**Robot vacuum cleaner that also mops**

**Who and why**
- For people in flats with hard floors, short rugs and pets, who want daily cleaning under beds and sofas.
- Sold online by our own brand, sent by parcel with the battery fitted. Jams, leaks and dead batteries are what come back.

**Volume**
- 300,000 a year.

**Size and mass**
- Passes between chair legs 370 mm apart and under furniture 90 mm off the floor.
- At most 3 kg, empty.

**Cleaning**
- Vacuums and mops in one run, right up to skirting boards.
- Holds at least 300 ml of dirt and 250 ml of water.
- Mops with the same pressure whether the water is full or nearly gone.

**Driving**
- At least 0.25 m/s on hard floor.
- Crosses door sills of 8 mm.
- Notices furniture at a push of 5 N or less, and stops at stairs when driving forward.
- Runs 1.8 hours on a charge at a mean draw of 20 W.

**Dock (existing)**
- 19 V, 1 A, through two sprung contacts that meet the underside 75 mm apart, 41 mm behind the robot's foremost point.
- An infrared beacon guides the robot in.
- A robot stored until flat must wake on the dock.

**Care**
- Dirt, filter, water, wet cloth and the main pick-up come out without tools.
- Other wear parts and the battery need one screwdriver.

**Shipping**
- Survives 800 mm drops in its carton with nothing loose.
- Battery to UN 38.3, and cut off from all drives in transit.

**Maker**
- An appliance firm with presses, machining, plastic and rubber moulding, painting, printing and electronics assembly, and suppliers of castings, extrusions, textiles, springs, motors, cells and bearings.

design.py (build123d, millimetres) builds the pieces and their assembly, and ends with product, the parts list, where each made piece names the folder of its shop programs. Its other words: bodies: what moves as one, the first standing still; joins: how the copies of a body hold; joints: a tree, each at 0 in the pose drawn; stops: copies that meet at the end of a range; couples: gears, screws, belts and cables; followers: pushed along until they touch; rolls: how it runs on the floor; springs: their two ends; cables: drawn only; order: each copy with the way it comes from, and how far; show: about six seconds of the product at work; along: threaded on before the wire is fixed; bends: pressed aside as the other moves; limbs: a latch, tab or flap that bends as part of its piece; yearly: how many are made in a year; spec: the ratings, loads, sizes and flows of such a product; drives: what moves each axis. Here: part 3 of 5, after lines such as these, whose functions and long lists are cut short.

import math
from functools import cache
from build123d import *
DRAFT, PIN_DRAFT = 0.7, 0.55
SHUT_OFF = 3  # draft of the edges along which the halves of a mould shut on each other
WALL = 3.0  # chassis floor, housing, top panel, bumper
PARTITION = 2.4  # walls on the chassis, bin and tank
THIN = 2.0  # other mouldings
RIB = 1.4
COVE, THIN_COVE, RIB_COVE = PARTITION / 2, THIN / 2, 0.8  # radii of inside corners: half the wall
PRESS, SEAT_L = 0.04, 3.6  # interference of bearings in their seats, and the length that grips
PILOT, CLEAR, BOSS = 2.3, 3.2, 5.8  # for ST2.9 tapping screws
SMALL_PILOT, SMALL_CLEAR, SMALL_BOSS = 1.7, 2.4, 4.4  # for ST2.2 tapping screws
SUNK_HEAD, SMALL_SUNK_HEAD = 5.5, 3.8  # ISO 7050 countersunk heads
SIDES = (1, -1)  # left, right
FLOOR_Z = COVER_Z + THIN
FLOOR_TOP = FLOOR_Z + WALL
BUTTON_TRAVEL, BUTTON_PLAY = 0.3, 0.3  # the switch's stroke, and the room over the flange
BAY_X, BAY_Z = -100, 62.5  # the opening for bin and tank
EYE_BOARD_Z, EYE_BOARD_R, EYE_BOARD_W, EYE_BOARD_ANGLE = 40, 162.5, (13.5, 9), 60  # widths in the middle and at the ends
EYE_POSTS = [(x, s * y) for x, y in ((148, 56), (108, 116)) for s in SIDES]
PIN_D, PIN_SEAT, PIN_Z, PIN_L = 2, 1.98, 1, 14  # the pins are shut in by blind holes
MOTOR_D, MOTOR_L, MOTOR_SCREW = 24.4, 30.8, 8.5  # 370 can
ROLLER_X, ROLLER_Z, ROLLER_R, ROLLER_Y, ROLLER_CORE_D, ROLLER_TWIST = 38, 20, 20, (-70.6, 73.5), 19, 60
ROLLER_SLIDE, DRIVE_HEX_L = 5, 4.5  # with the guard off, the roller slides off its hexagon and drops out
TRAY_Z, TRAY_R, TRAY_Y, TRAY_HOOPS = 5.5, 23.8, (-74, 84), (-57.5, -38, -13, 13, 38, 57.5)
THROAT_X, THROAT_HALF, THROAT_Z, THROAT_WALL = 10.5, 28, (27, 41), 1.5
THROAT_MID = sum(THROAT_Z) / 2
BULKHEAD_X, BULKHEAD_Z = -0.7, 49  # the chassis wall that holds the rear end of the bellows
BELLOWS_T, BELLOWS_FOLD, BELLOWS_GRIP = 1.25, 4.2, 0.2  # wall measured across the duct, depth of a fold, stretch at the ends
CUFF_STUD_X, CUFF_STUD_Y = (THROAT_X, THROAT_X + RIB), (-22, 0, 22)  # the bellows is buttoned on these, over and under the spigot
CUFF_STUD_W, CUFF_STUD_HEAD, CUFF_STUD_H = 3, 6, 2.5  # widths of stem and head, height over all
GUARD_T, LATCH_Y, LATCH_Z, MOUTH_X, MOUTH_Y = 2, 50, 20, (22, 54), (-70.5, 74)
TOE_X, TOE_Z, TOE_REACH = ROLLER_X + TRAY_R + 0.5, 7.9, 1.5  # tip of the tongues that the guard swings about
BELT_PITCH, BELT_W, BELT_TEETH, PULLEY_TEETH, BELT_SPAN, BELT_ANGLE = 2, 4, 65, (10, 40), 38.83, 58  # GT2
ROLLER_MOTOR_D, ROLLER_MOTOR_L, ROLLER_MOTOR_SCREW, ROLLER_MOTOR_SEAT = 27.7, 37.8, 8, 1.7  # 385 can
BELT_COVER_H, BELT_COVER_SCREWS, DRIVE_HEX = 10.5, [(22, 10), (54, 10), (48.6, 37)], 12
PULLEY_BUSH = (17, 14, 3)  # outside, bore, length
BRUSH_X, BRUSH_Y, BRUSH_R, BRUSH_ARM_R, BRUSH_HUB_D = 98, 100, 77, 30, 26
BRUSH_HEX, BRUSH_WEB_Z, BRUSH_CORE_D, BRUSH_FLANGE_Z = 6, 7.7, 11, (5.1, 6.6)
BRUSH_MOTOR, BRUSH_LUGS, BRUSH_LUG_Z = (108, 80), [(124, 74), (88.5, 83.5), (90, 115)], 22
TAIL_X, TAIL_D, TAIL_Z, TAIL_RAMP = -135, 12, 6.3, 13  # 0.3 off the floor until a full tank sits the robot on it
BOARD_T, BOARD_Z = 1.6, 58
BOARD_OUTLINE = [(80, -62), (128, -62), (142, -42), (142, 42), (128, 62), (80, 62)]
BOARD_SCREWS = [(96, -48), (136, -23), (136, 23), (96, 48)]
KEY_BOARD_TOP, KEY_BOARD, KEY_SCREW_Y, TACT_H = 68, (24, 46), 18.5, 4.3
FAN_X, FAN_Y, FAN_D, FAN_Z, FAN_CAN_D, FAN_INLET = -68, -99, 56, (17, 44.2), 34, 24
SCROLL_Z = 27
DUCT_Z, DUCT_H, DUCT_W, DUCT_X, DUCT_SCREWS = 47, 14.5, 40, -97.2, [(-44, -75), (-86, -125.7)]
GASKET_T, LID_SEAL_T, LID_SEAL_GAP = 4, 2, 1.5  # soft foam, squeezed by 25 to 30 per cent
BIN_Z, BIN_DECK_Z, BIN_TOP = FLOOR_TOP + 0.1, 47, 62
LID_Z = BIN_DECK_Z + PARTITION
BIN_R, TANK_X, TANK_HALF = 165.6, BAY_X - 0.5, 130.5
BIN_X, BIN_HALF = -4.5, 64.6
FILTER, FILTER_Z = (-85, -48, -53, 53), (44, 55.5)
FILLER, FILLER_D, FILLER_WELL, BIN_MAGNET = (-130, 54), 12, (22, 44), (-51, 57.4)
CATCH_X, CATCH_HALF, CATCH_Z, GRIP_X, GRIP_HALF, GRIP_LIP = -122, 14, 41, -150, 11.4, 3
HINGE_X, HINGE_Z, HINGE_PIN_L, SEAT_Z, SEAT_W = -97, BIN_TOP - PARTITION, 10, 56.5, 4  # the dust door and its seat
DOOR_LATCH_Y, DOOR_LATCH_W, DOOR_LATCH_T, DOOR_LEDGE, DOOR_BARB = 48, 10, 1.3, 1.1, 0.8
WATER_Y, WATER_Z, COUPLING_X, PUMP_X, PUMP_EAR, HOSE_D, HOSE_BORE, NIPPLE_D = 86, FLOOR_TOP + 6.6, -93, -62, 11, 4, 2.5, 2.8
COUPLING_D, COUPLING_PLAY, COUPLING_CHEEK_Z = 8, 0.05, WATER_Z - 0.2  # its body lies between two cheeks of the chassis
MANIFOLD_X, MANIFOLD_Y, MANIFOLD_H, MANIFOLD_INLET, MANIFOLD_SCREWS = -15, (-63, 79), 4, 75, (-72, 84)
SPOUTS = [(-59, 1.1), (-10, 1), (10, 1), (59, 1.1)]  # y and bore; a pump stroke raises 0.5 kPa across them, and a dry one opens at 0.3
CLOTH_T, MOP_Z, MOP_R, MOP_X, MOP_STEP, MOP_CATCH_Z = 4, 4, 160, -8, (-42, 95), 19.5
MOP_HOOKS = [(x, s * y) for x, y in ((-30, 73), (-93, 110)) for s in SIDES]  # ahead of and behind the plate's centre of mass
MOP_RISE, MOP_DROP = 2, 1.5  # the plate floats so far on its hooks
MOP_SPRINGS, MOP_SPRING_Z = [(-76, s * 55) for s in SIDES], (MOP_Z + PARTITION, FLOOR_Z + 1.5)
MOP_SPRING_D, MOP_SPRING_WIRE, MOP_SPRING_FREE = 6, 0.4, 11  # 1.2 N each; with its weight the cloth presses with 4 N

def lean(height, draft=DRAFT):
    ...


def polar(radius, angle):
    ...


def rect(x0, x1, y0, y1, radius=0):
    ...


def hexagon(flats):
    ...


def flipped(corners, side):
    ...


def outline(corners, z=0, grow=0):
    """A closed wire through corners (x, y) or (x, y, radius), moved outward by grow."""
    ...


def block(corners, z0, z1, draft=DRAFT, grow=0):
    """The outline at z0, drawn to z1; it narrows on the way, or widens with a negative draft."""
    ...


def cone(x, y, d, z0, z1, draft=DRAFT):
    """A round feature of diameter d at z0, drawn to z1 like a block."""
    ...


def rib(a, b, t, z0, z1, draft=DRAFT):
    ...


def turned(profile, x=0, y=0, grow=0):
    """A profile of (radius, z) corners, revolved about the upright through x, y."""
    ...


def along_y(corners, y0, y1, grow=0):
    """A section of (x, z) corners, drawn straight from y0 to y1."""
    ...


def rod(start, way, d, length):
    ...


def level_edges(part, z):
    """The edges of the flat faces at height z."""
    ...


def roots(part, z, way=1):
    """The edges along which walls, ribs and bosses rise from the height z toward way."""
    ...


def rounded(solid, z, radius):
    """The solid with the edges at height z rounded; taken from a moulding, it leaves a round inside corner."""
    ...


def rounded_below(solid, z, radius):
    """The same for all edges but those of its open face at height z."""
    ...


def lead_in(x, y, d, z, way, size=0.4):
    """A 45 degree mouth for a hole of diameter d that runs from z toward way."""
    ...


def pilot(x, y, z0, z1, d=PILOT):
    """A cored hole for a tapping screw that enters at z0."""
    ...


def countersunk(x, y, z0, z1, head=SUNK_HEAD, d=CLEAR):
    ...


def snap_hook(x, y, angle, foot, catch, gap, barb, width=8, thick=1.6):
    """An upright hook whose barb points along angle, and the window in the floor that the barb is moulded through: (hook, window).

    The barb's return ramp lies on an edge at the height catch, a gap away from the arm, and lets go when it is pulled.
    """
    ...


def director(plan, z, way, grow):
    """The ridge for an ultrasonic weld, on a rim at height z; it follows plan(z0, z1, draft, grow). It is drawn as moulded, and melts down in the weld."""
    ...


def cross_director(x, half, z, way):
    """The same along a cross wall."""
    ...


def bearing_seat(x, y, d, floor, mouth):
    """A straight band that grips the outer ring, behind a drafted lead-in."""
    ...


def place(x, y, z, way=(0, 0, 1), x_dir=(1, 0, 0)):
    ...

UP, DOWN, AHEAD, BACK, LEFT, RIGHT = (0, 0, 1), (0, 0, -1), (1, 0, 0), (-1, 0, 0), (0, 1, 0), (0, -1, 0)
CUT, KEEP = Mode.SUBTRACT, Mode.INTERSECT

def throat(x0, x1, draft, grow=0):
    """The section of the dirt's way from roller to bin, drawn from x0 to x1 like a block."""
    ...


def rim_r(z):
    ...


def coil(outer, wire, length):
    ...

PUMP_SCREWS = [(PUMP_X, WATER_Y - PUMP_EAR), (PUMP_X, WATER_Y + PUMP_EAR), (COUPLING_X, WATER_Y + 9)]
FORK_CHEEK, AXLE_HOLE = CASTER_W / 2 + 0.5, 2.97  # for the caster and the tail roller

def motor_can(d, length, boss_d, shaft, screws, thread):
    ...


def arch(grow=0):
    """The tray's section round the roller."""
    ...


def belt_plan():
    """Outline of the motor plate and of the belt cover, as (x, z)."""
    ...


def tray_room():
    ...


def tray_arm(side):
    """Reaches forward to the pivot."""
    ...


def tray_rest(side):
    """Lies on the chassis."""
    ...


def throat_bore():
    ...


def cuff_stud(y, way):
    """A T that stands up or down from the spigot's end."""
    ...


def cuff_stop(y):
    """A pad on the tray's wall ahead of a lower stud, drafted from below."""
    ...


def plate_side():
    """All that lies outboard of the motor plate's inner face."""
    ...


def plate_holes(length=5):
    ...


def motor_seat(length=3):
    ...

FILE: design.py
def make_brush_tray():
    plate = TRAY_Y[0]
    with BuildPart() as tray:
        add(along_y(arch(), plate, 100) & block(rect(0, 80, -100, TRAY_Y[1]), TRAY_Z, 60))
        add(throat(THROAT_X, ROLLER_X - 4, -DRAFT, THROAT_WALL))  # spigot for the bellows
        add([cuff_stud(y, way) for y in CUFF_STUD_Y for way in SIDES] + [cuff_stop(y) for y in CUFF_STUD_Y])
        add(along_y(belt_plan(), plate, plate + 4) & plate_side())
        add([tray_arm(s) for s in SIDES] + [tray_rest(s) for s in SIDES])
        ledges = [(ROLLER_X - TRAY_R + 1, ROLLER_X - TRAY_R - 1.3, LATCH_Z), (TOE_X - 1.5, TOE_X + TOE_REACH - 0.2, TOE_Z - 0.1)]  # for the guard's hooks and tongues
        add([block(rect(x0, x1, s * LATCH_Y - 6, s * LATCH_Y + 6), TRAY_Z, top) for x0, x1, top in ledges for s in SIDES])
        add([along_y(arch(0.9), y - 2, y + 2) & rib((0, y), (80, y), THIN, TRAY_Z, 50) for y in TRAY_HOOPS])
        add([tray_room(), throat_bore()], mode=CUT)
        add([place(x, plate, z, RIGHT) * cone(0, 0, SMALL_BOSS, 0, BELT_COVER_H - THIN) for x, z in BELT_COVER_SCREWS])
        add([place(x, plate, z, RIGHT) * pilot(0, 0, BELT_COVER_H - THIN, -0.8, SMALL_PILOT) for x, z in BELT_COVER_SCREWS], mode=CUT)
        add([motor_seat(), *plate_holes()], mode=CUT)
    return tray.part


# The belt's pieces have z = 0 on the outer face of the motor plate, and z pointing away from it.

def make_belt_cover():
    inside = BELT_COVER_H - THIN
    with BuildPart() as cover:
        add(rounded(block(belt_plan(), 0, BELT_COVER_H), BELT_COVER_H, THIN))
        add(block(belt_plan(), 0, inside, DRAFT, -1.6), mode=CUT)
        add(cone(ROLLER_X, ROLLER_Z, 12.4, inside, inside - 4))
        fillet(roots(cover.part, inside, -1), RIB_COVE)
        add([cone(ROLLER_X, ROLLER_Z, 9 - PRESS, inside - 4, inside, 0), lead_in(ROLLER_X, ROLLER_Z, 9, inside - 4, 1, 0.3), cone(ROLLER_X, ROLLER_Z, 7, inside, inside + 0.6, 0)], mode=CUT)  # 684 bearing
        add([countersunk(x, z, BELT_COVER_H, inside, SMALL_SUNK_HEAD, SMALL_CLEAR) for x, z in BELT_COVER_SCREWS], mode=CUT)
    return cover.part


BELT_Z, BELT_LAND, BELT_BACK = 1.4, 0.254, 0.376  # GT2: land inside and back outside the pitch line


def pitch_r(teeth):
    return teeth * BELT_PITCH / (2 * math.pi)


def pulley_rim(teeth, z0, z1):
    r = pitch_r(teeth) - BELT_LAND
    groove = block([(r + 0.3, 0.75), (r - 0.75, 0.56, 0.45), (r - 0.75, -0.56, 0.45), (r + 0.3, -0.75)], z0, z1, 0)
    return cone(0, 0, 2 * r, z0, z1, 0) - [Rot(0, 0, 360 * k / teeth) * groove for k in range(teeth)]


def make_motor_pulley():
    top = BELT_Z + BELT_W + 0.2
    with BuildPart() as pulley:
        add([pulley_rim(PULLEY_TEETH[0], 0.7, top), cone(0, 0, 8.4, top, top + 1, 0)])
        Hole(1.125, 20)
    return pulley.part


def make_roller_pulley():
    """A hexagon drives the roller; it runs in the tray's bush and in the cover's bearing."""
    r, seat, journal_end = pitch_r(PULLEY_TEETH[1]), BELT_COVER_H - THIN - 4, TRAY_Y[0] - ROLLER_Y[0]
    with BuildPart() as pulley:
        add([pulley_rim(PULLEY_TEETH[1], BELT_Z - 0.2, BELT_Z + BELT_W + 0.2), cone(0, 0, 2 * r + 1.6, 0.3, BELT_Z - 0.2, 0)])
        add(cone(0, 0, 2 * r - 5.6, BELT_Z + BELT_W + 0.2, 2.3), mode=CUT)
        add([cone(0, 0, 5.4, 2.3, seat, 0), cone(0, 0, 4 + PRESS, seat, seat + 4, 0), cone(0, 0, PULLEY_BUSH[1] - 0.15, 0.3, journal_end, 0), block(hexagon(DRIVE_HEX - 0.3), journal_end, journal_end - DRIVE_HEX_L, 1)])
        add([cone(0, 0, 8.4, journal_end - DRIVE_HEX_L, 0.3), cone(0, 0, 2, 0.3, seat + 1.5)], mode=CUT)
    return pulley.part


def make_belt():
    # Its teeth are left plain where they lie in the pulleys
    (r1, r2), span = (pitch_r(n) for n in PULLEY_TEETH[::-1]), BELT_SPAN
    slope = math.degrees(math.asin((r1 - r2) / span))

    def loop(out):
        (u1, v1), (u2, v2) = polar(r1 + out, 90 - slope), polar(r2 + out, 90 - slope)
        return Wire([Edge.make_line((u1, v1), (span + u2, v2)), Edge.make_three_point_arc((span + u2, v2), (span + r2 + out, 0), (span + u2, -v2)),
                     Edge.make_line((span + u2, -v2), (u1, -v1)), Edge.make_three_point_arc((u1, -v1), (-r1 - out, 0), (u1, v1))])

    start, way = Vector(*polar(r1 - BELT_LAND, 90 - slope)), Vector(*polar(1, -slope))
    teeth = [start + way * BELT_PITCH * k for k in range(3, int(span * math.cos(math.radians(slope)) / BELT_PITCH) - 1)]
    with BuildPart() as belt:
        with BuildSketch():
            add(Face(loop(BELT_BACK)))
            add(Face(loop(-BELT_LAND)), mode=CUT)
            with Locations(*[(p.X, s * p.Y) for p in teeth for s in SIDES]):
                Circle(0.58)
        extrude(amount=BELT_W)
    return belt.part


def make_roller_motor():
    with BuildPart() as motor:
        add(motor_can(ROLLER_MOTOR_D - 0.7, ROLLER_MOTOR_L, 10, 2.3, ROLLER_MOTOR_SCREW, 2.5))
        add(cone(0, 0, ROLLER_MOTOR_D, -1.2, 5.5 - ROLLER_MOTOR_L, 0) - cone(0, 0, ROLLER_MOTOR_D - 2, 0, -40, 0))
        add([cone(0, 0, 10, -ROLLER_MOTOR_L, -ROLLER_MOTOR_L - 2.5, 0)] + [block(rect(-1.4, 1.4, s * 9, s * 9.4), -ROLLER_MOTOR_L, -ROLLER_MOTOR_L - 5, 0) for s in SIDES])
    return motor.part


def make_roller_motor_shaft():
    # The knurl under the pulley is left plain
    with BuildPart() as shaft:
        add(cone(0, 0, 2.3, 9, -ROLLER_MOTOR_L + 1, 0))
        chamfer(shaft.faces().sort_by(Axis.Z)[-1].edges(), 0.2)
    return shaft.part


ROLLER_HALF, ROLLER_RIB_R, ROLLER_DRAFT = (ROLLER_Y[1] - ROLLER_Y[0]) / 2, 14.5, 0.8


def roller_barrel():
    return cone(0, 0, ROLLER_CORE_D, 0, ROLLER_HALF, ROLLER_DRAFT) + cone(0, 0, ROLLER_CORE_D, 0, -ROLLER_HALF, ROLLER_DRAFT)


def make_roller_core():
    """Three ribs keep hair from sinking in. The drive end lies at -z."""
    with BuildPart() as core:
        add(roller_barrel())
        add([rib(polar(6, 120 * k), polar(ROLLER_RIB_R, 120 * k), 3.2, 0, s * ROLLER_HALF, ROLLER_DRAFT) for k in range(3) for s in SIDES])
        add([cone(0, 0, 12, ROLLER_HALF, 1, 1), cone(0, 0, DRIVE_HEX - 0.3, -ROLLER_HALF, -1, 1), block(hexagon(DRIVE_HEX), -ROLLER_HALF, 7 - ROLLER_HALF, 1)], mode=CUT)
        add(bearing_seat(0, 0, 13, ROLLER_HALF - 5, ROLLER_HALF), mode=CUT)  # 624 bearing
    return core.part


def make_bristle_row():
    # A chevron of nylon tufts that press 0.5 into the floor, drawn as one blade that touches it
    blade, length = Face(outline([(ROLLER_CORE_D / 2 - 2, -0.8), (ROLLER_R - 0.05, -1.2), (ROLLER_R - 0.05, 1.2), (ROLLER_CORE_D / 2 - 2, 0.8)])), ROLLER_HALF - 4.5
    half = Solid.extrude_linear_with_rotation(blade, (0, 0, 0), (0, 0, length), ROLLER_TWIST)
    with BuildPart() as row:
        add(half - cone(0, 0, ROLLER_CORE_D + 2 * lean(1, ROLLER_DRAFT), -1, ROLLER_HALF, ROLLER_DRAFT))
        mirror(about=Plane.XY)
    return row.part


BLOCK_Y = TRAY_Y[1] - THIN - 0.6 - ROLLER_SLIDE


def make_roller_end_block():
    """Fills the tray's idle end; its stub carries the roller's bearing. z points toward the roller."""
    seat = BLOCK_Y - ROLLER_Y[1]
    with BuildPart() as end:
        add(block([(x - ROLLER_X, z - ROLLER_Z, *r) for x, z, *r in arch(-THIN - 0.15)], 0, THIN, 0))
        fillet(end.faces().sort_by(Axis.Z)[0].edges().sort_by(Axis.Y)[1:], THIN_COVE)  # clears the tray's round corner
        add([cone(0, 0, 6.4, THIN, seat, 0), cone(0, 0, 4 + PRESS, seat, seat + 5, 0)])
        add(cone(0, 0, 2, 0, seat + 2), mode=CUT)
    return end.part


GUARD_Z = TRAY_Z - GUARD_T
GUARD_HOOK = TRAY_R + 1.4
LIP_X = MOUTH_X[0] - 5


GUARD_EDGE = GUARD_HOOK + THIN + 0.2


def guard_tongue(y):
    """A rigid toe over the tray's front ledge, and the window that it is moulded through: (tongue, window)."""
    back, top = ROLLER_X + GUARD_EDGE, TOE_Z + 1.6
    window = block(rect(TOE_X - 0.2, TOE_X + TOE_REACH, y - 5.2, y + 5.2), TOE_Z, GUARD_Z - 1, -DRAFT)
    profile = [(TOE_X, TRAY_Z), (TOE_X + 0.05, TOE_Z + 0.7), (TOE_X + 0.6, top), (back - 1, top), (back - 0.1, top - 1), (back, TRAY_Z)]
    return (along_y(profile, y - 6, y + 6) & block(rect(50, 80, y - 5, y + 5), TRAY_Z, top)) - window, window


def guard_hooks():
    return [snap_hook(ROLLER_X - GUARD_HOOK, s * LATCH_Y, 0, TRAY_Z, LATCH_Z, 0.28, 0.9, 9) for s in SIDES] + [guard_tongue(s * LATCH_Y) for s in SIDES]


def make_brush_guard():
    """The suction mouth. It hangs on two tongues in front and swings shut on two hooks behind; two fins keep the roller on its hexagon."""
    edge = GUARD_EDGE
    with BuildPart() as guard:
        add(block(rect(ROLLER_X - edge, ROLLER_X + edge, TRAY_Y[0] + 3, TRAY_Y[1], 2), GUARD_Z, TRAY_Z, 0))
        add(block(rect(ROLLER_X - edge - 4, ROLLER_X, -12, 12, 2), GUARD_Z, TRAY_Z, 0))  # a finger pulls it open by this tab
        add(along_y([(ROLLER_X + edge - 3, GUARD_Z), (ROLLER_X + edge, GUARD_Z + 1.1), (ROLLER_X + edge, GUARD_Z)], -90, 90), mode=CUT)  # rides up on sills
        add(block(rect(*MOUTH_X, MOUTH_Y[0] + 3, MOUTH_Y[1] - 2, 2), 0, 10, 0), mode=CUT)
        add([window for _, window in guard_hooks()], mode=CUT)
        add([hook for hook, _ in guard_hooks()])
        lead = along_y([(BLOCK_Y - 1, ROLLER_Z - 1), (BLOCK_Y + 2, ROLLER_Z + 5), (BLOCK_Y - 1, ROLLER_Z + 5)], -90, 90).rotate(Axis.Z, 90)
        add([rib((ROLLER_X + k * 9, BLOCK_Y + 0.2), (ROLLER_X + k * 9, BLOCK_Y + ROLLER_SLIDE), THIN, TRAY_Z, ROLLER_Z + 4) - lead for k in SIDES])
    return guard.part


LIP_SIZE = (6, 140, 3)


def make_guard_lip():
    """A rubber strip behind the mouth; it closes the gap to the floor."""
    with BuildPart() as lip:
        with BuildSketch():
            RectangleRounded(*LIP_SIZE[:2], 1)
        extrude(amount=LIP_SIZE[2])
    return lip.part


BELLOWS_BORE, BELLOWS_X = THROAT_WALL - BELLOWS_GRIP, (BULKHEAD_X + 1.3, THROAT_X - 0.5)  # the folds lie between these
BELLOWS_FLANGE_X = (BULKHEAD_X - 1.3, BULKHEAD_X - 2.3)


def sleeve(*rows):
    """A solid through sections of the throat, each (x, growth); z runs along the duct."""
    half = (THROAT_Z[1] - THROAT_Z[0]) / 2
    return Solid.make_loft([outline(rect(-THROAT_HALF, THROAT_HALF, -half, half, 2), x, grow) for x, grow in rows], ruled=True)


def bellows_wall(depth):
    """The sections that far into the wall from the bore, from the cuff to the lip."""
    (rear, front), (neck, flange) = BELLOWS_X, BELLOWS_FLANGE_X
    folds = [(front + (rear - front) * k / 4, BELLOWS_BORE + k % 2 * BELLOWS_FOLD + depth) for k in range(5)]
    thinner = 0.7 * depth
    return [(THROAT_X + 3, BELLOWS_BORE + depth), *folds, (neck, BELLOWS_BORE + depth), (flange, BELLOWS_BORE + thinner), (BIN_X - 0.1, BELLOWS_BORE + 1.6 + thinner)]


def cuff_eyes(way):
    """The holes for the spigot's upper or lower studs."""
    bore, half = THROAT_Z[1] - THROAT_MID + BELLOWS_BORE, CUFF_STUD_W / 2
    return [along_y(rect(y - half, y + half, *CUFF_STUD_X, 0.5), way * bore, way * (bore + BELLOWS_T)) for y in CUFF_STUD_Y]


def make_throat_gasket():
    """A bellows of two folds, buttoned onto the studs of the tray's spigot and into the bulkhead; a thin lip lies on the bin.

    It is moulded as it sits with the deck down, so it follows the deck up and draws it back.
    """
    with BuildPart() as bellows:
        add(sleeve(*bellows_wall(BELLOWS_T)))
        add(sleeve(*[(x, 5) for x in BELLOWS_FLANGE_X]))
        add(sleeve(*bellows_wall(0)), mode=CUT)
        add([eye for way in SIDES for eye in cuff_eyes(way)], mode=CUT)
    return bellows.part


# ---------------------------------------------------------------- side brushes

def brush_drive(side):
    """Motor and 40:1 gearbox as sold, about the output post."""
    local = lambda x, y: (x - BRUSH_X, side * (y - BRUSH_Y))
    motor = local(*BRUSH_MOTOR)
    with BuildPart() as drive:
        with BuildSketch(Plane.XY.offset(FLOOR_TOP + 0.2)):
            SlotCenterPoint((motor[0] / 2, motor[1] / 2), motor, 25)
        extrude(amount=12)
        add([cone(0, 0, 14, FLOOR_Z, FLOOR_TOP + 0.2, 0), cone(*motor, MOTOR_D, FLOOR_TOP + 12.2, 46, 0), cone(*motor, MOTOR_D - 1, 46, 49, 0), cone(*motor, 6, 49, 50.5, 0)])
        for lug in (local(x, y) for x, y in BRUSH_LUGS):
            root = min(((0, 0), motor), key=lambda p: math.dist(p, lug))
            add([cone(*lug, 6, BRUSH_LUG_Z, BRUSH_LUG_Z + THIN, 0), rib(root, lug, 5.6, BRUSH_LUG_Z, BRUSH_LUG_Z + THIN, 0)])
            add(cone(*lug, CLEAR, BRUSH_LUG_Z, 30, 0), mode=CUT)
        add(cone(0, 0, 8.06, FLOOR_Z, 24, 0), mode=CUT)
    return drive.part


def make_left_brush_drive():
    return brush_drive(1)


def make_right_brush_drive():
    return brush_drive(-1)

def make_brush_post():
    with BuildPart() as post:
        add([cone(0, 0, 8, FLOOR_Z - 0.3, 23.9, 0), block(hexagon(BRUSH_HEX), FLOOR_Z - 0.3, BRUSH_WEB_Z, 0)])
        add(cone(0, 0, 2.5, BRUSH_WEB_Z, BRUSH_WEB_Z + 7, 0), mode=CUT)
    return post.part


BRUSH_UNDER = [(0, 4), (BRUSH_HUB_D / 2, 4), (BRUSH_ARM_R, 0.8)]  # the underside, as (radius, z)
TUFT_ROOT = BRUSH_ARM_R - 6


def tuft():
    # A fan of bristles that starts inside the arm, drawn as one solid that lies bent on the floor
    section = lambda r, width, z0, z1: Plane.YZ.offset(r) * outline(rect(-width / 2, width / 2, z0, z1, 0.4))
    return Solid.make_loft([section(TUFT_ROOT, 2.2, 2.7, 3.9), section(BRUSH_ARM_R + 4, 2.8, 0.9, 2.2), section(BRUSH_R - 0.2, 11, 0.1, 1.3)], ruled=True)


def make_brush_tuft():
    with BuildPart() as bristles:
        add(tuft())
    return bristles.part


def make_side_brush_core():
    """Takes the drive's hexagon and the screw; the soft hub flows through the holes of its flange."""
    low, high = BRUSH_FLANGE_Z
    with BuildPart() as core:
        add([cone(0, 0, BRUSH_CORE_D, low, FLOOR_Z - 0.5), cone(0, 0, BRUSH_CORE_D, low, 4), cone(0, 0, BRUSH_HUB_D - 3.4, low, high, 0)])
        add([cone(*polar(8.3, 60 * k + 30), 2.4, low, high, 0) for k in range(6)], mode=CUT)
        add([block(hexagon(BRUSH_HEX + 0.05), BRUSH_WEB_Z, FLOOR_Z, -DRAFT), cone(0, 0, 2.7, 0, 10, 0), cone(0, 0, 5.8, 4, BRUSH_WEB_Z - 1.5, 0)], mode=CUT)
    return core.part


def make_side_brush_hub():
    """Moulded over the core and the roots of three tufts."""
    r = BRUSH_HUB_D / 2
    dish = turned(BRUSH_UNDER + [(BRUSH_ARM_R, 3.8), (r, 7), (0, 7)])
    core = make_side_brush_core()
    with BuildPart() as hub:
        add(cone(0, 0, BRUSH_HUB_D, 4, FLOOR_Z - 0.5, 3))
        add([dish & block(rect(5, 40, -2.4, 2.4), 0, 10).rotate(Axis.Z, 120 * k) for k in range(3)])
        add([cone(0, 0, BRUSH_HUB_D - 5, FLOOR_Z, BRUSH_WEB_Z, 3), cone(0, 0, BRUSH_CORE_D - 1, 0, FLOOR_Z, 0)], mode=CUT)
        add(core, mode=CUT)
        add([tuft().rotate(Axis.Z, 120 * k) for k in range(3)], mode=CUT)
    return hub.part


# ---------------------------------------------------------------- fan

def make_fan():
    """Scroll and brushless motor as sold; it draws from above and blows toward -y."""
    with BuildPart() as fan:
        add([cone(0, 0, FAN_D, SCROLL_Z, FAN_Z[1], 0), cone(0, 0, FAN_CAN_D, FAN_Z[0], SCROLL_Z, 0), block(rect(-10, 10, -35, 0), SCROLL_Z, FAN_Z[1] - 0.5, 0)])
        add([cone(0, 0, FAN_D - 3, SCROLL_Z + 1.5, FAN_Z[1] - 2.5, 0), block(rect(-8.5, 8.5, -36, 0), SCROLL_Z + 1.5, FAN_Z[1] - 3, 0), cone(0, 0, FAN_INLET, 35, 50, 0)], mode=CUT)
        add(cone(0, 0, 3.04, FAN_Z[0] + 2, 30, 0), mode=CUT)
    return fan.part


def make_fan_impeller():
    disc = SCROLL_Z + 2.2
    with BuildPart() as impeller:
        add([cone(0, 0, 3, FAN_Z[0] + 2.1, disc, 0), cone(0, 0, FAN_D - 11, disc, disc + 1.2, 0), cone(0, 0, 12, disc + 1.2, disc + 7, 30)])
        add([rib(polar(10, 40 * k), polar(FAN_D / 2 - 6, 40 * k + 40), 1, disc + 1.2, FAN_Z[1] - 3.2, 0) for k in range(9)])
    return impeller.part


def make_fan_mount():
    """A rubber cup round the fan's motor."""
    r, floor = FAN_CAN_D / 2, FAN_Z[0] - FLOOR_TOP
    with BuildPart() as mount:
        with BuildSketch(Plane.XZ):
            Polygon((r - 6, 0), (r + 3 - RIB_COVE, 0), (r + 3, RIB_COVE), (r + 3.1, 8), (r, 8), (r - 0.4, 7.3), (r - 0.5, floor), (r - 6, floor), align=None)
        revolve(axis=Axis.Z)
    return mount.part


def make_fan_gasket():
    with BuildPart() as gasket:
        with BuildSketch():
            Circle(DUCT_W / 2 - 2)
            Circle(FAN_INLET / 2, mode=CUT)
        extrude(amount=GASKET_T)
    return gasket.part


def duct_room():
    """It widens toward the bin."""
    half, z0, z1 = DUCT_W / 2 - 1.9, DUCT_Z + 1.7, DUCT_Z + DUCT_H - 1.7
    nose, taper = FAN_X + half, lean(FAN_X + half - DUCT_X)
    plan = [(DUCT_X, FAN_Y - half), (nose, FAN_Y - half + taper, half - 1), (nose, FAN_Y + half - taper, half - 1), (DUCT_X, FAN_Y + half)]
    room = block(plan, DUCT_Z, 70, 0) & place(DUCT_X - 1, FAN_Y, 0, AHEAD, LEFT) * block(rect(-DUCT_W, DUCT_W, z0, z1), 0, 50)
    return room.fillet(THIN_COVE, room.edges() - room.faces().sort_by(Axis.X)[0].edges())


def duct_plan():
    half, nose = DUCT_W / 2, FAN_X + DUCT_W / 2
    return [(DUCT_X - 10, FAN_Y - half), (nose, FAN_Y - half, half - 0.5), (nose, FAN_Y + half, half - 0.5), (DUCT_X - 10, FAN_Y + half)]


def make_fan_duct():
    """Leads from the bin's lid to the fan, and presses the fan into its mount."""
    with BuildPart() as duct:
        add(rounded(block(duct_plan(), DUCT_Z, DUCT_Z + DUCT_H), DUCT_Z + DUCT_H, THIN))
        add(block(rect(DUCT_X, 0, -200, 0), 0, 70, 0), mode=KEEP)
        for ear in DUCT_SCREWS:
            add([cone(*ear, 7, DUCT_Z, DUCT_Z + THIN, 0), rib(ear, (FAN_X, FAN_Y), 6.6, DUCT_Z, DUCT_Z + THIN, 0)])
        add(duct_room(), mode=CUT)
        add([cone(FAN_X, FAN_Y, FAN_INLET, DUCT_Z, DUCT_Z + 4, 0)] + [cone(*ear, CLEAR, DUCT_Z, 60, 0) for ear in DUCT_SCREWS], mode=CUT)
    return duct.part


def make_duct_gasket():
    with BuildPart() as gasket:
        with BuildSketch():
            RectangleRounded(DUCT_W, DUCT_H, 2)
            RectangleRounded(DUCT_W - 6, DUCT_H - 6, 1, mode=CUT)
        extrude(amount=GASKET_T)
    return gasket.part


# ---------------------------------------------------------------- water and mop

PUMP_HALF, NIPPLE_L, MANIFOLD_TOP = 11, 5, FLOOR_TOP + MANIFOLD_H
MANIFOLD_HALF, MANIFOLD_COVER_T, INLET_BORE = 3.8, 1.5, 1.1


def ear(y):
    return rib((0, 0), (0, y), 5.6, 0, THIN, 0) + cone(0, y, 6, 0, THIN, 0) - cone(0, y, CLEAR, 0, THIN, 0)


def nipple():
    """A barbed nipple for the 2.5 hose, standing on z = 0."""
    return turned([(0, 0), (NIPPLE_D / 2, 0), (NIPPLE_D / 2, NIPPLE_L - 2), (NIPPLE_D / 2 + 0.15, NIPPLE_L - 2), (NIPPLE_D / 2, NIPPLE_L), (0, NIPPLE_L)])


def make_pump():
    with BuildPart() as pump:
        add([rod((-PUMP_HALF, 0, 0), AHEAD, 11.6, 2 * PUMP_HALF), *[place(s * PUMP_HALF, 0, 0, (s, 0, 0), LEFT) * nipple() for s in SIDES]] + [ear(s * PUMP_EAR) for s in SIDES])
        add(rod((-30, 0, 0), AHEAD, 1.6, 60), mode=CUT)
    return pump.part


def make_water_coupling():
    """Its nozzle opens the tank's valve."""
    with BuildPart() as coupling:
        add([rod((-4, 0, 0), AHEAD, COUPLING_D, 7), rod((-13, 0, 0), AHEAD, 3, 10), place(3, 0, 0, AHEAD, LEFT) * nipple(), ear(PUMP_SCREWS[2][1] - WATER_Y)])
        chamfer(coupling.faces().sort_by(Axis.X)[0].edges(), 0.4)
        add(rod((-30, 0, 0), AHEAD, 1.6, 60), mode=CUT)
    return coupling.part


def hose(*points):
    with BuildPart() as tube:
        with BuildLine() as path:
            FilletPolyline(*points, radius=7) if len(points) > 2 else Line(*points)
        with BuildSketch(Plane(points[0], z_dir=AHEAD)):
            Circle(HOSE_D / 2)
            Circle(HOSE_BORE / 2, mode=CUT)
        sweep(path=path.wire())
    return tube.part


def make_inlet_hose():
    return hose((COUPLING_X + 3.5, WATER_Y, WATER_Z), (PUMP_X - PUMP_HALF - 0.5, WATER_Y, WATER_Z))


def make_outlet_hose():
    rise, top = MANIFOLD_X - 17, 37
    return hose((PUMP_X + PUMP_HALF + 0.5, WATER_Y, WATER_Z), (rise, WATER_Y, WATER_Z), (rise, WATER_Y, top), (MANIFOLD_X, MANIFOLD_INLET, top), (MANIFOLD_X, MANIFOLD_INLET, MANIFOLD_TOP + MANIFOLD_COVER_T + 0.5))


def manifold_plan(z0, z1, draft, grow=0):
    return block(rect(-MANIFOLD_HALF, MANIFOLD_HALF, *MANIFOLD_Y, 2.5), z0, z1, draft, grow)


def make_manifold():
    """A trough with four narrow spouts, which share out each stroke of the pump; the outer ones are wider."""
    with BuildPart() as trough:
        add(manifold_plan(MANIFOLD_TOP, FLOOR_TOP, DRAFT))
        add([cone(0, y, 4, FLOOR_TOP, MOP_Z + 3) for y, _ in SPOUTS])
        add([manifold_plan(MANIFOLD_TOP, FLOOR_TOP + 1.5, DRAFT, -1.5)] + [cone(0, y, bore, MOP_Z + 3, FLOOR_TOP + 2, -DRAFT) for y, bore in SPOUTS], mode=CUT)
        add(director(manifold_plan, MANIFOLD_TOP, 1, -0.75))
    return trough.part


def make_manifold_cover():
    top = MANIFOLD_TOP + MANIFOLD_COVER_T
    with BuildPart() as cover:
        add(block(rect(-MANIFOLD_HALF, MANIFOLD_HALF, MANIFOLD_SCREWS[0] - 3.5, MANIFOLD_SCREWS[1] + 3.5, 3), MANIFOLD_TOP, top, 0))
        add([manifold_plan(MANIFOLD_TOP, MANIFOLD_TOP - 0.5, 0, -1.6), Pos(0, MANIFOLD_INLET, top) * nipple()])
        add([cone(0, MANIFOLD_INLET, INLET_BORE, 0, 30, 0)] + [cone(0, y, SMALL_CLEAR, 0, 30, 0) for y in MANIFOLD_SCREWS], mode=CUT)
    return cover.part


def mop_plan(z0, z1, grow=0, draft=0):
    x, y = MOP_STEP
    corners = [(-200, -200), (x, -200), (x, -y, 6), (MOP_X, -y, 6), (MOP_X, y, 6), (x, y, 6), (x, 200), (-200, 200)]
    return cone(0, 0, 2 * (MOP_R + grow), z0, z1, draft) & block(corners, z0, z1, draft, grow)


def mop_hooks():
    return [snap_hook(x, y, math.copysign(90, y), MOP_Z + PARTITION, MOP_CATCH_Z + MOP_DROP, 0.18, 0.8, 8, THIN) for x, y in MOP_HOOKS]


def tail_window():
    return block(rect(TAIL_X - TAIL_D / 2 - 2, TAIL_X + TAIL_RAMP, -FORK_CHEEK - 4.5, FORK_CHEEK + 4.5, 2), -1, FLOOR_Z, 0)


def make_mop_plate():
    """It floats on its hooks, and two springs press it on the floor."""
    top = MOP_Z + PARTITION
    feet = [(-140, s * 40) for s in SIDES] + [(-100, s * 100) for s in SIDES] + [(-16, s * 35) for s in SIDES]
    with BuildPart() as plate:
        add(mop_plan(MOP_Z, top + 2.5, 0, DRAFT))
        grid = [rib((x, -170), (x, 170), RIB, top, top + 3, 0) for x in (-120, -85, -50)] + [rib((-170, y), (0, y), RIB, top, top + 3, 0) for y in (-120, -85, -25, 25, 85, 120)]
        add(mop_plan(top, top + 3, -1.6) - grid, mode=CUT)
        add([cone(x, y, 8, top, FLOOR_Z - MOP_RISE) - cone(x, y, 5, top, FLOOR_Z, -DRAFT) for x, y in feet])  # upper stops
        add([cone(x, y, MOP_SPRING_D - 2 * MOP_SPRING_WIRE + 0.08, top, top + 2.5) - cone(x, y, 2.4, top, FLOOR_Z, -DRAFT) for x, y in MOP_SPRINGS])  # grip the springs' end coils
        add([hook for hook, _ in mop_hooks()])
        add([window for _, window in mop_hooks()] + [cone(MANIFOLD_X, y, 7, 0, 10, 0) for y, _ in SPOUTS] + [tail_window()], mode=CUT)
    return plate.part


def make_mop_spring():
    return coil(MOP_SPRING_D, MOP_SPRING_WIRE, MOP_SPRING_Z[1] - MOP_SPRING_Z[0])


def make_mop_cloth():
    with BuildPart() as cloth:
        add(mop_plan(MOP_Z - CLOTH_T, MOP_Z, 2))
        add(tail_window(), mode=CUT)
    return cloth.part


# ---------------------------------------------------------------- circuit boards and what is soldered on as a unit

def make_main_board():
    with BuildPart() as board:
        with BuildSketch():
            Polygon(*BOARD_OUTLINE, align=None)
            with Locations(*BOARD_SCREWS):
                Circle(SMALL_CLEAR / 2, mode=CUT)
        extrude(amount=BOARD_T)
    return board.part


def make_button_board():
    with BuildPart() as board:
        with BuildSketch():
            Rectangle(*KEY_BOARD)
            with Locations(*[(0, s * KEY_SCREW_Y) for s in SIDES]):
                Circle(SMALL_CLEAR / 2, mode=CUT)
        extrude(amount=BOARD_T)
    return board.part


def make_bumper_board():
    outer, (middle, end), a = EYE_BOARD_R, EYE_BOARD_W, EYE_BOARD_ANGLE
    with BuildPart() as board:
        with BuildSketch():
            with BuildLine():
                ThreePointArc(polar(outer, -a), (outer, 0), polar(outer, a))
                ThreePointArc(polar(outer - end, -a), (outer - middle, 0), polar(outer - end, a))
                for s in SIDES:
                    Line(polar(outer - end, s * a), polar(outer, s * a))
            make_face()
            with Locations(*EYE_POSTS):
                Circle(SMALL_CLEAR / 2, mode=CUT)
        extrude(amount=BOARD_T)
    return board.part


def make_tact_switch():
    with BuildPart() as switch:
        Box(6, 6, 3.5, align=(Align.CENTER, Align.CENTER, Align.MIN))
        with GridLocations(7.5, 4.5, 2, 2):
            Box(1.6, 0.7, 0.3, align=(Align.CENTER, Align.CENTER, Align.MIN))
        add(cone(0, 0, 3.6, 3.5, 2.7 - BUTTON_TRAVEL, 0), mode=CUT)
    return switch.part


def make_tact_plunger():
    with BuildPart() as plunger:
        add(cone(0, 0, 3.5, 2.7, TACT_H, 0))
        chamfer(plunger.faces().sort_by(Axis.Z)[-1].edges(), 0.15)
    return plunger.part


def make_optical_gate():
    with BuildPart() as gate:
        Box(6, 13, 10, align=(Align.CENTER, Align.CENTER, Align.MIN))
        add(block(rect(-4, 4, -2.5, 2.5), 2.5, 11, 0), mode=CUT)
    return gate.part


SOCKET_H, SOCKET_DEPTH, XH_DEPTH, SIGNAL_SOCKET_H, PLUG_OUT = 4.6, 6, 7, 3.5, 2
SERIES = {  # pitch, wall beyond the end pins, height and depth of the header, thickness of the plug
    "PH": (2, 1.95, SOCKET_H, SOCKET_DEPTH, 3.6), "XH": (2.5, 2.45, 5.75, XH_DEPTH, 3.6), "PicoBlade": (1.25, 1.5, SIGNAL_SOCKET_H, 5.5, 3),
}
HEADERS = {  # series and pins
    "Socket 2": ("PH", 2), "Socket 3": ("XH", 3), "Socket 4": ("PH", 4), "Socket 6": ("PH", 6), "Pump socket": ("PH", 3), "Fan socket": ("PH", 5), "Dock socket": ("XH", 2),
    **{f"Signal socket {count}": ("PicoBlade", count) for count in (2, 3, 4, 6)},
}


def socket(name):
    """A JST PH, JST XH or Molex PicoBlade header with its keyed plug; the mouth is at z = 0 and faces +z."""
    series, count = HEADERS[name]
    pitch, end, height, depth, plug = SERIES[series]
    half = (count - 1) * pitch / 2 + end
    with BuildPart() as header:
        add([block(rect(-half, half, -height / 2, height / 2), -depth, 0, 0), block(rect(0.3 - half, half - 0.3, 0.2 - plug / 2, 0.2 + plug / 2), 0, PLUG_OUT, 0)])
        add(block(rect(1.6 - half, half - 1.6, plug / 2 - 0.1, 3), -3.5, 0, 0), mode=CUT)
    return header.part


def make_socket_2():
    return socket("Socket 2")


def make_socket_3():
    return socket("Socket 3")


def make_socket_4():
    return socket("Socket 4")


def make_socket_6():
    return socket("Socket 6")


def make_pump_socket():
    return socket("Pump socket")


def make_fan_socket():
    return socket("Fan socket")


def make_dock_socket():
    return socket("Dock socket")


def make_signal_socket_2():
    return socket("Signal socket 2")


def make_signal_socket_3():
    return socket("Signal socket 3")


def make_signal_socket_4():
    return socket("Signal socket 4")


def make_signal_socket_6():
    return socket("Signal socket 6")


# ---------------------------------------------------------------- standard parts

def recessed(head, z):
    """A cross recess for a head of that diameter."""
    arm = block(rect(-head * 0.26, head * 0.26, -head * 0.07, head * 0.07), z, z - head * 0.22, 0)
    return arm + arm.rotate(Axis.Z, 90)


def screw(d, length, head, height, tip=0.8, washer=0):
    """A pan head; with no height, a countersunk one."""
    r = d / 2
    crown = [(head / 2, 0), (r, r - head / 2)] if not height else [(head / 3, height), (head / 2, height * 0.55), *([(head / 2, 0.7), (washer / 2, 0.7), (washer / 2, 0)] if washer else [(head / 2, 0)]), (r, 0)]
    with BuildPart() as part:
        with BuildSketch(Plane.XZ):
            Polygon((0, height), *crown, (r, tip * d - length), (r * (1 - tip), -length), (0, -length), align=None)
        revolve(axis=Axis.Z)
        add(recessed(head, height), mode=CUT)
    return part.part


def make_screw():
    return screw(2.9, 9.5, 5.5, 2.4)


def make_wheel_screw():
    return screw(2.2, 9.5, 4.2, 1.8)


def make_small_screw():
    return screw(2.2, 6.5, 4.2, 1.8)


def make_switch_screw():
    return screw(1.9, 10, 3.4, 1.4)


def make_washer_screw():
    return screw(2.9, 6.5, 5.5, 2.4, washer=12)


def make_spring_screw():
    return screw(2.2, 6.5, 4.2, 1.8, washer=7.5)


def make_sunk_screw():
    return screw(2.9, 9.5, SUNK_HEAD, 0)


def make_sleeve_screw():
    return screw(2.9, 13, SUNK_HEAD, 0)


def make_small_sunk_screw():
    return screw(2.2, 9.5, SMALL_SUNK_HEAD, 0)


def make_wheel_motor_screw():
    return screw(3, 5, 5.6, 2.4, 0.12)


def make_roller_motor_screw():
    return screw(2.5, 5, 5, 2.1, 0.15)


def make_brush_screw():
    return screw(2.5, 8, 5, 2.1, 0.15)


def dowel(d, length):
    with BuildPart() as pin:
        Cylinder(d / 2, length, align=(Align.CENTER, Align.CENTER, Align.MIN))
        chamfer(pin.edges().filter_by(GeomType.CIRCLE), d / 10)
    return pin.part


def make_gear_pin():
    return dowel(PIN_D, PIN_L)


def make_hinge_pin():
    return dowel(PIN_D, HINGE_PIN_L)


def make_caster_axle():
    return dowel(3, 20)


def race(outer, bore, width):
    with BuildPart() as ring:
        Cylinder(outer / 2, width, align=(Align.CENTER, Align.CENTER, Align.MIN))
        Hole(bore / 2, 2 * width)
    return ring.part


def make_wheel_bearing_outer():
    return race(13, 8.3, 5)


def make_wheel_bearing_inner():
    return race(8.2, 6, 5)


def make_pulley_bearing_outer():
    return race(9, 5.7, 4)


def make_pulley_bearing_inner():
    return race(5.6, 4, 4)


def make_pulley_bush():
    return race(*PULLEY_BUSH)


def make_roller_bearing_outer():
    return race(13, 7, 5)


def make_roller_bearing_inner():
    return race(6.9, 4, 5)


# ---------------------------------------------------------------- dust bin and water tank

BIN_FLARE = lean(BIN_DECK_Z - BIN_Z)


BIN_FACE, BIN_SIDE = BIN_X + BIN_FLARE, BIN_HALF + BIN_FLARE  # at the deck
NOTCH_HALF = CATCH_HALF + 1.6


def grip_notch(z0, z1, draft, grow=0, front=GRIP_X + 2 * THIN):
    """Room for the catch's finger pocket, to be taken from a plan of that draft and growth."""
    return block(rect(-200, front, -NOTCH_HALF, NOTCH_HALF, 1), z0, z1, -draft, -grow)


def rear_plan(z0, z1, draft, grow=0):
    """The round-backed rear of the unit."""
    return cone(0, 0, 2 * (BIN_R + grow), z0, z1, draft) & block(rect(-200, TANK_X, -TANK_HALF, TANK_HALF), z0, z1, draft, grow)


def tank_plan(z0, z1, draft, grow=0):
    return rear_plan(z0, z1, draft, grow) - grip_notch(z0, z1, draft, grow - BIN_FLARE)


def unit_plan(z0, z1, draft, grow=0):
    """Tank and bin together."""
    corners = [(-200, -TANK_HALF), (TANK_X, -TANK_HALF), (TANK_X, -BIN_HALF), (BIN_X, -BIN_HALF, 5), (BIN_X, BIN_HALF, 5), (TANK_X, BIN_HALF), (TANK_X, TANK_HALF), (-200, TANK_HALF)]
    return cone(0, 0, 2 * (BIN_R + grow), z0, z1, draft) & block(corners, z0, z1, draft, grow)


def tub_plan(z0, z1, draft, grow=0):
    return unit_plan(z0, z1, draft, grow) - grip_notch(z0, z1, draft, grow - BIN_FLARE)


def bin_inlet(length=5):
    return throat(BIN_X - PARTITION - 1, BIN_X - PARTITION - 1 + length, -DRAFT)


def valve_hole(length=5):
    return rod((TANK_X - PARTITION - 0.6, WATER_Y, WATER_Z), AHEAD, 7, length)


def make_bin_tub():
    over_manifold = [(MANIFOLD_X - 6, 0), (20, 0), (20, 21), (MANIFOLD_X - 5, 21, 1)]
    with BuildPart() as tub:
        add(tub_plan(BIN_Z, BIN_DECK_Z, -DRAFT))
        fillet([edge for edge in level_edges(tub.part, BIN_Z) if edge.center().X > TANK_X - 1], THIN)  # clears the round corners of the bay
        add(along_y(over_manifold, -70, 70), mode=CUT)
        baffles = [rib((-150, s * 30), (-118, s * 30), RIB + 0.2, BIN_Z + PARTITION, BIN_DECK_Z - 10) for s in SIDES]
        add(rounded(tank_plan(BIN_Z + PARTITION, BIN_DECK_Z + 1, -DRAFT, -PARTITION) - baffles, BIN_Z + PARTITION, COVE), mode=CUT)  # 290 ml of water
        dust = block(rect(TANK_X + 0.4, BIN_X - PARTITION, PARTITION - BIN_HALF, BIN_HALF - PARTITION, 3), BIN_Z + THIN, BIN_DECK_Z + 1, -DRAFT)
        add(rounded_below(dust - along_y(over_manifold, -70, 70, THIN), BIN_DECK_Z + 1, THIN_COVE), mode=CUT)  # 370 ml of dirt, with the front of the lid
        add([bin_inlet(), valve_hole()], mode=CUT)
        add(Pos(*BIN_MAGNET) * block(rect(-3, 3, -5.5, 5.5), BIN_Z + THIN, BIN_Z + PARTITION + 5))  # the magnet stands with its axis along the reed
        add(Pos(*BIN_MAGNET) * block(rect(-1.55, 1.55, -4.05, 4.05), BIN_Z + PARTITION, BIN_Z + PARTITION + 5, -DRAFT), mode=CUT)
        # energy director all round the rim and along the wall between tank and bin
        add([director(tub_plan, BIN_DECK_Z, 1, BIN_FLARE - PARTITION / 2), cross_director(TANK_X - 1, BIN_HALF + 2, BIN_DECK_Z, 1)])
    return tub.part


FLAP_T, FLAP_H = 0.5, BIN_DECK_Z - THROAT_Z[0]
FLAP_Z = BIN_DECK_Z - 1 - FLAP_H / 2
FLAP_X, FLAP_ROOT = BIN_X - PARTITION + lean(FLAP_Z - BIN_Z - THIN), FLAP_Z - THROAT_Z[1] - 0.5
CROSS_WALL_X, SEAL_Z = FILTER[1] + 5, LID_Z + LID_SEAL_GAP
SEAT = (HINGE_X + 4, BIN_X, 0.2 - BIN_HALF, BIN_HALF - 0.2)  # what the dust door closes
FILTER_PORT = (SEAT[0] + SEAT_W, CROSS_WALL_X - SEAT_W / 2, SEAT[2] + SEAT_W, SEAT[3] - SEAT_W)
HATCH = (CROSS_WALL_X + SEAT_W / 2, SEAT[1] - SEAT_W, *FILTER_PORT[2:])  # the bin is emptied through it
CHEEK_Y, DOOR_GAP = BIN_HALF - PARTITION, 0.6
DOOR_OPEN = round(2 * math.degrees(math.atan2(PARTITION + DOOR_GAP + lean(BIN_TOP - SEAT_Z), PARTITION)))  # the door then lies on the roof's edge


def make_lid_gasket():
    """On the lid's seat, all round the dust door and between its clean and its dirty side."""
    with BuildPart() as gasket:
        with BuildSketch():
            add(Face(outline(rect(*SEAT, 5))))
            add([Face(outline(rect(*port, 2))) for port in (FILTER_PORT, HATCH)], mode=CUT)
        extrude(amount=LID_SEAL_T)
    return gasket.part


def make_filter_gasket():
    """Under the filter's flange."""
    with BuildPart() as gasket:
        with BuildSketch():
            add(Face(outline(rect(*FILTER, 3), 0, 2.8)))
            add(Face(outline(rect(*FILTER, 3), 0, 0.3)), mode=CUT)
        extrude(amount=LID_SEAL_T)
    return gasket.part


def make_bin_deck():
    """Welded on the tub: it closes the tank and carries the filter."""
    with BuildPart() as deck:
        add(tub_plan(BIN_DECK_Z, LID_Z, 0, BIN_FLARE))
        tongue = BIN_FLARE - PARTITION - 0.2  # locates it, and its gap traps the flash
        add(tank_plan(BIN_DECK_Z, BIN_DECK_Z - 1.5, 0, tongue) - tank_plan(BIN_DECK_Z, BIN_DECK_Z - 1.5, 0, tongue - RIB))
        lip = turned(rect(BIN_R + tongue - RIB, BIN_R + tongue, LID_Z, LID_Z + 1.5)) & block(rect(-200, -106, 22, 200), 0, 90, 0)  # locates the lid
        add([lip, lip.mirror(Plane.XZ)])
        add([block(rect(*FILTER, 3), 40, 50, 0, 0.2), block(rect(*HATCH, 2), 40, 50, 0), cone(*FILLER, FILLER_D, 40, 50, 0)], mode=CUT)
    return deck.part


def lid_outlet():
    return block(rect(TANK_X - 4, TANK_X + 10, FAN_Y - 16.5, FAN_Y + 16.5), BIN_TOP - PARTITION - 1, 30, -SHUT_OFF)


def filler_well(z0, z1, draft, grow=0):
    """Long enough for finger and thumb at the plug's tab."""
    width, length = FILLER_WELL
    return Pos(*FILLER) * block(rect(-width / 2, width / 2, -length / 2, length / 2, 9), z0, z1, draft, grow)


def lid_room(z0, z1, draft, grow=0, plan=unit_plan):
    """The air's way, walled off from the catch and the filler."""
    inside = grow - PARTITION
    return plan(z0, z1, draft, BIN_FLARE + inside) - [grip_notch(z0, z1, draft, inside, CATCH_X + 3), filler_well(z0, z1, -draft, -inside)]


def catch_gap():
    """Frees the catch on both sides and underneath."""
    roof = BIN_TOP - PARTITION
    slots = [block(rect(-175, CATCH_X, s * CATCH_HALF, s * NOTCH_HALF), roof, BIN_TOP + 1) for s in SIDES]
    return block(rect(-175, CATCH_X + 3, -NOTCH_HALF, NOTCH_HALF), roof, LID_Z, -DRAFT) + slots


def catch_parting():
    """The mould parts on this cone in the gaps beside the catch."""
    return cone(0, 0, 2 * (BIN_R + BIN_FLARE), LID_Z, BIN_TOP, SHUT_OFF)


def catch_pocket():
    """16.5 high over its lip, and 23 wide: a fingertip presses the catch down and pulls."""
    floor, plan = CATCH_Z + THIN, rect(-175, GRIP_X, -GRIP_HALF, GRIP_HALF, 2)
    return block(plan, LID_Z, BIN_TOP + 1, -DRAFT) + block(plan, LID_Z, floor, SHUT_OFF) - turned([(BIN_R - 1.8, 30), (BIN_R - 1.5, floor + GRIP_LIP), (180, floor + GRIP_LIP), (180, 30)])


def hinge_hole(side, d, y, length):
    return rod((HINGE_X, side * y, HINGE_Z), (0, side, 0), d, length)


CATCH_BARB_X = -math.sqrt((rim_r(BAY_Z + 2) - WALL) ** 2 - CATCH_HALF ** 2)


def make_bin_lid():
    """Welded on the deck. Behind its cross wall it leads the filtered air to the fan."""
    roof, recess_x = BIN_TOP - PARTITION, HINGE_X - PARTITION - DOOR_GAP
    with BuildPart() as lid:
        add(unit_plan(LID_Z, BIN_TOP, DRAFT, BIN_FLARE))
        # sunk seat for the dust door, with the cheeks of its hinge and the ledges of its latches
        recess = [(recess_x, CHEEK_Y), (SEAT[0] - 0.9, CHEEK_Y), (SEAT[0] - 0.9, 70), (20, 70)]
        add(block(flipped(recess, -1) + recess[::-1], SEAT_Z, BIN_TOP + 1, -DRAFT), mode=CUT)
        fillet(ShapeList(roots(lid.part, SEAT_Z)).sort_by(Axis.X)[0], THIN_COVE)
        add(rounded(lid_room(LID_Z, roof, DRAFT, plan=rear_plan), roof, COVE), mode=CUT)
        add(lid_room(LID_Z, SEAT_Z - THIN, DRAFT), mode=CUT)
        add(rib((CROSS_WALL_X, 1 - BIN_HALF), (CROSS_WALL_X, BIN_HALF - 1), PARTITION, SEAT_Z - THIN, LID_Z))
        add([block(rect(*port, 2), SEAT_Z - THIN, SEAT_Z, 0) for port in (FILTER_PORT, HATCH)] + [hinge_hole(s, PIN_D + 0.1, CHEEK_Y - 1, 5) for s in SIDES], mode=CUT)
        ledge = [(BIN_X - 1, LID_Z), (BIN_FACE + DOOR_LEDGE, LID_Z), (BIN_FACE + DOOR_LEDGE - 0.05, LID_Z + 0.8), (BIN_X - 1, LID_Z + 5)]
        add([along_y(ledge, s * DOOR_LATCH_Y - 6, s * DOOR_LATCH_Y + 6) for s in SIDES])
        add(block(rect(BIN_X - 1, BIN_FACE + DOOR_LEDGE, -5, 5), LID_Z, LID_Z + 2.5))  # pad for the gate
        add([director(lid_room, LID_Z, -1, PARTITION / 2), cross_director(CROSS_WALL_X, BIN_SIDE - 0.8, LID_Z, -1)])  # under all walls
        add([lid_outlet(), filler_well(LID_Z, BIN_TOP + 1, -DRAFT)], mode=CUT)
        # the catch is a tongue of the roof in a walled recess, with two barbs and a finger pocket
        add(catch_gap(), mode=CUT)
        back = cone(0, 0, 2 * (BIN_R + BIN_FLARE), LID_Z, roof) + cone(0, 0, 2 * (BIN_R + BIN_FLARE), LID_Z, CATCH_Z)
        add(block(rect(-175, GRIP_X + THIN, -CATCH_HALF, CATCH_HALF), roof, CATCH_Z) & back)
        fillet([edge for edge in roots(lid.part, roof, -1) if abs(edge.center().Y) < 1], THIN_COVE)
        add(catch_pocket(), mode=CUT)
        add([block(rect(-175, GRIP_X, s * CATCH_HALF, s * NOTCH_HALF), LID_Z, BIN_TOP, -DRAFT, 0.2) - catch_parting() for s in SIDES], mode=CUT)  # outside it the gaps draw upward
        barb = [(CATCH_BARB_X, BIN_TOP), (CATCH_BARB_X + 0.1, BAY_Z + 1.6), (CATCH_BARB_X + 1, BAY_Z + 1.6), (CATCH_BARB_X + 6, BIN_TOP)]
        add([along_y(barb, s * (GRIP_HALF + 0.3), s * (CATCH_HALF - 0.2)) for s in SIDES])
    return lid.part


LATCH_X, LATCH_LIP = BIN_FACE + DOOR_LEDGE + 0.15, (3.8, 6.6)  # inner face of the arms; reach and depth of their thumb lips


def door_latch(y):
    """An arm with a square barb and a thumb lip, and what the upper half of the mould takes over it: (arm, steel)."""
    tip, catch, (reach, depth) = LATCH_X - 0.15 - DOOR_BARB, LID_Z - 0.1, LATCH_LIP
    back, end = LATCH_X + DOOR_LATCH_T + 0.3, (tip + reach + 1.3, catch - 0.4 - depth)
    profile = [(LATCH_X + 0.15, BIN_TOP), (LATCH_X, catch), (tip, catch), (tip + 0.05, catch - 0.4), (end[0] - 1.3, end[1]), end, (end[0] - 0.05, end[1] + 0.7), (back, catch - 1.4), (back - 0.15, BIN_TOP)]
    over = [(tip - 1.3, BIN_TOP + 1), (tip - 1.3 + lean(BIN_TOP + 1 - catch, SHUT_OFF), catch), (tip + 0.5, catch), (LATCH_X + 0.8, catch - 1.4), (end[0] - 0.5, end[1] + 0.2), (end[0] + 1, end[1] + 0.2),
            (end[0] + 1 + lean(BIN_TOP + 1 - end[1], SHUT_OFF), BIN_TOP + 1)]
    slab = block(rect(-20, 20, y - DOOR_LATCH_W / 2, y + DOOR_LATCH_W / 2), BIN_TOP + 1, 30, SHUT_OFF, 0.3)
    return along_y(profile, y - 10, y + 10) & slab, along_y(over, y - 10, y + 10) & slab


def make_dust_door():
    """Hinged at the rear, over filter and hatch. Its beads press into the lid's gasket, and four pads hold the filter down."""
    half, bead, r = BIN_HALF - 0.1, SEAT_Z + LID_SEAL_GAP - 0.1, PARTITION
    side = [(HINGE_X, CHEEK_Y - 0.2), (SEAT[0], CHEEK_Y - 0.2), (SEAT[0], half), (BIN_X, half, 5)]
    with BuildPart() as door:
        add(block(flipped(side, -1) + side[::-1], HINGE_Z, BIN_TOP, 0))
        barrel = rod((HINGE_X, 0.2 - CHEEK_Y, HINGE_Z), LEFT, 2 * r, 2 * CHEEK_Y - 0.4)
        add(barrel - block(rect(-120, 0, HINGE_PIN_L - CHEEK_Y, CHEEK_Y - HINGE_PIN_L), HINGE_Z, 50, -DRAFT))
        add([block(rect(*port, 2), HINGE_Z, bead, 0, SEAT_W / 2 + 0.6) - block(rect(*port, 2), HINGE_Z, bead, 0, SEAT_W / 2 - 0.6) for port in (FILTER_PORT, HATCH)])
        add([rib((x - 1.5, s * 30), (x + 1.5, s * 30), RIB + 0.2, HINGE_Z, FILTER_Z[1]) for x in (FILTER[0] + 1, FILTER[1] - 1) for s in SIDES])
        for y in (s * DOOR_LATCH_Y for s in SIDES):
            arm, steel = door_latch(y)
            add(block(rect(BIN_X - 1, LATCH_X + DOOR_LATCH_T + 0.1, y - DOOR_LATCH_W / 2 - 4, y + DOOR_LATCH_W / 2 + 4), HINGE_Z, BIN_TOP, 0))
            add(steel, mode=CUT)
            add(arm)
        add([hinge_hole(s, PIN_SEAT, BIN_HALF - HINGE_PIN_L, HINGE_PIN_L) for s in SIDES], mode=CUT)
    return door.part


def make_dust_flap():
    """Hangs inside the inlet; the air lifts it."""
    with BuildPart() as flap:
        with BuildSketch():
            RectangleRounded(2 * THROAT_HALF + 2, FLAP_H, 1.5)
        extrude(amount=FLAP_T)
    return flap.part


FILTER_WALL, PREFILTER_T = 1.5, 3
FILTER_FLOOR, FILTER_MID = FILTER_Z[0] + FILTER_WALL, (FILTER[0] + FILTER[1]) / 2
FILTER_NOSE_Z = SEAT_Z - THIN - 0.05


def filter_nose_plan(side, z0, z1):
    return block(rect(FILTER_MID - 4, FILTER_MID + 4, side * (FILTER_PORT[3] - 3), side * (FILTER_PORT[3] + 3)), z0, z1)


def filter_clip(side):
    """A bow across the frame's end; its nose springs under the lid's seat and keeps the filter in while the bin is emptied. A tab frees it."""
    inner, edge, top = FILTER[3] + 5.4, FILTER_PORT[3], FILTER_NOSE_Z
    ends = [rib((x, side * (FILTER[3] + 0.5)), (x, side * (inner + 0.7)), FILTER_WALL, SEAL_Z, SEAL_Z + FILTER_WALL, 0) for x in (FILTER[0] + 2, FILTER[1] - 2)]
    bow = block(rect(FILTER[0] + 1, FILTER[1] - 1, side * inner, side * (inner + FILTER_WALL)), SEAL_Z, SEAL_Z + 3, 0)
    nose = [(inner, SEAL_Z), (edge - 0.5, SEAL_Z), (edge + 0.7, top - 1.1), (edge + 0.7, top), (edge - 0.1, top), (edge - 0.2, SEAT_Z + 2), (inner + 0.3, SEAT_Z + 2), (inner, SEAL_Z + 3)]
    return [*ends, bow, along_y([(side * y, z) for y, z in nose], 0, 100).rotate(Axis.Z, 90) & filter_nose_plan(side, SEAL_Z, BIN_TOP)]


def make_filter_frame():
    with BuildPart() as frame:
        for z in FILTER_Z:
            add(block(rect(*FILTER, 3), SEAL_Z + FILTER_WALL / 2, z))
        add(block(rect(*FILTER, 3), SEAL_Z, SEAL_Z + FILTER_WALL, 0, 2))
        add(filter_clip(1) + filter_clip(-1))
        add(block(rect(*FILTER, 3), FILTER_FLOOR, FILTER_Z[1] + 1, -DRAFT, -FILTER_WALL - 0.2), mode=CUT)
        with BuildSketch(Plane.XY.offset(FILTER_Z[0])):
            with Locations((FILTER_MID, 0)):
                with GridLocations(10.6, 10, 3, 10):
                    Rectangle(9.2, 8.6)
        extrude(amount=FILTER_WALL, mode=CUT)
    return frame.part
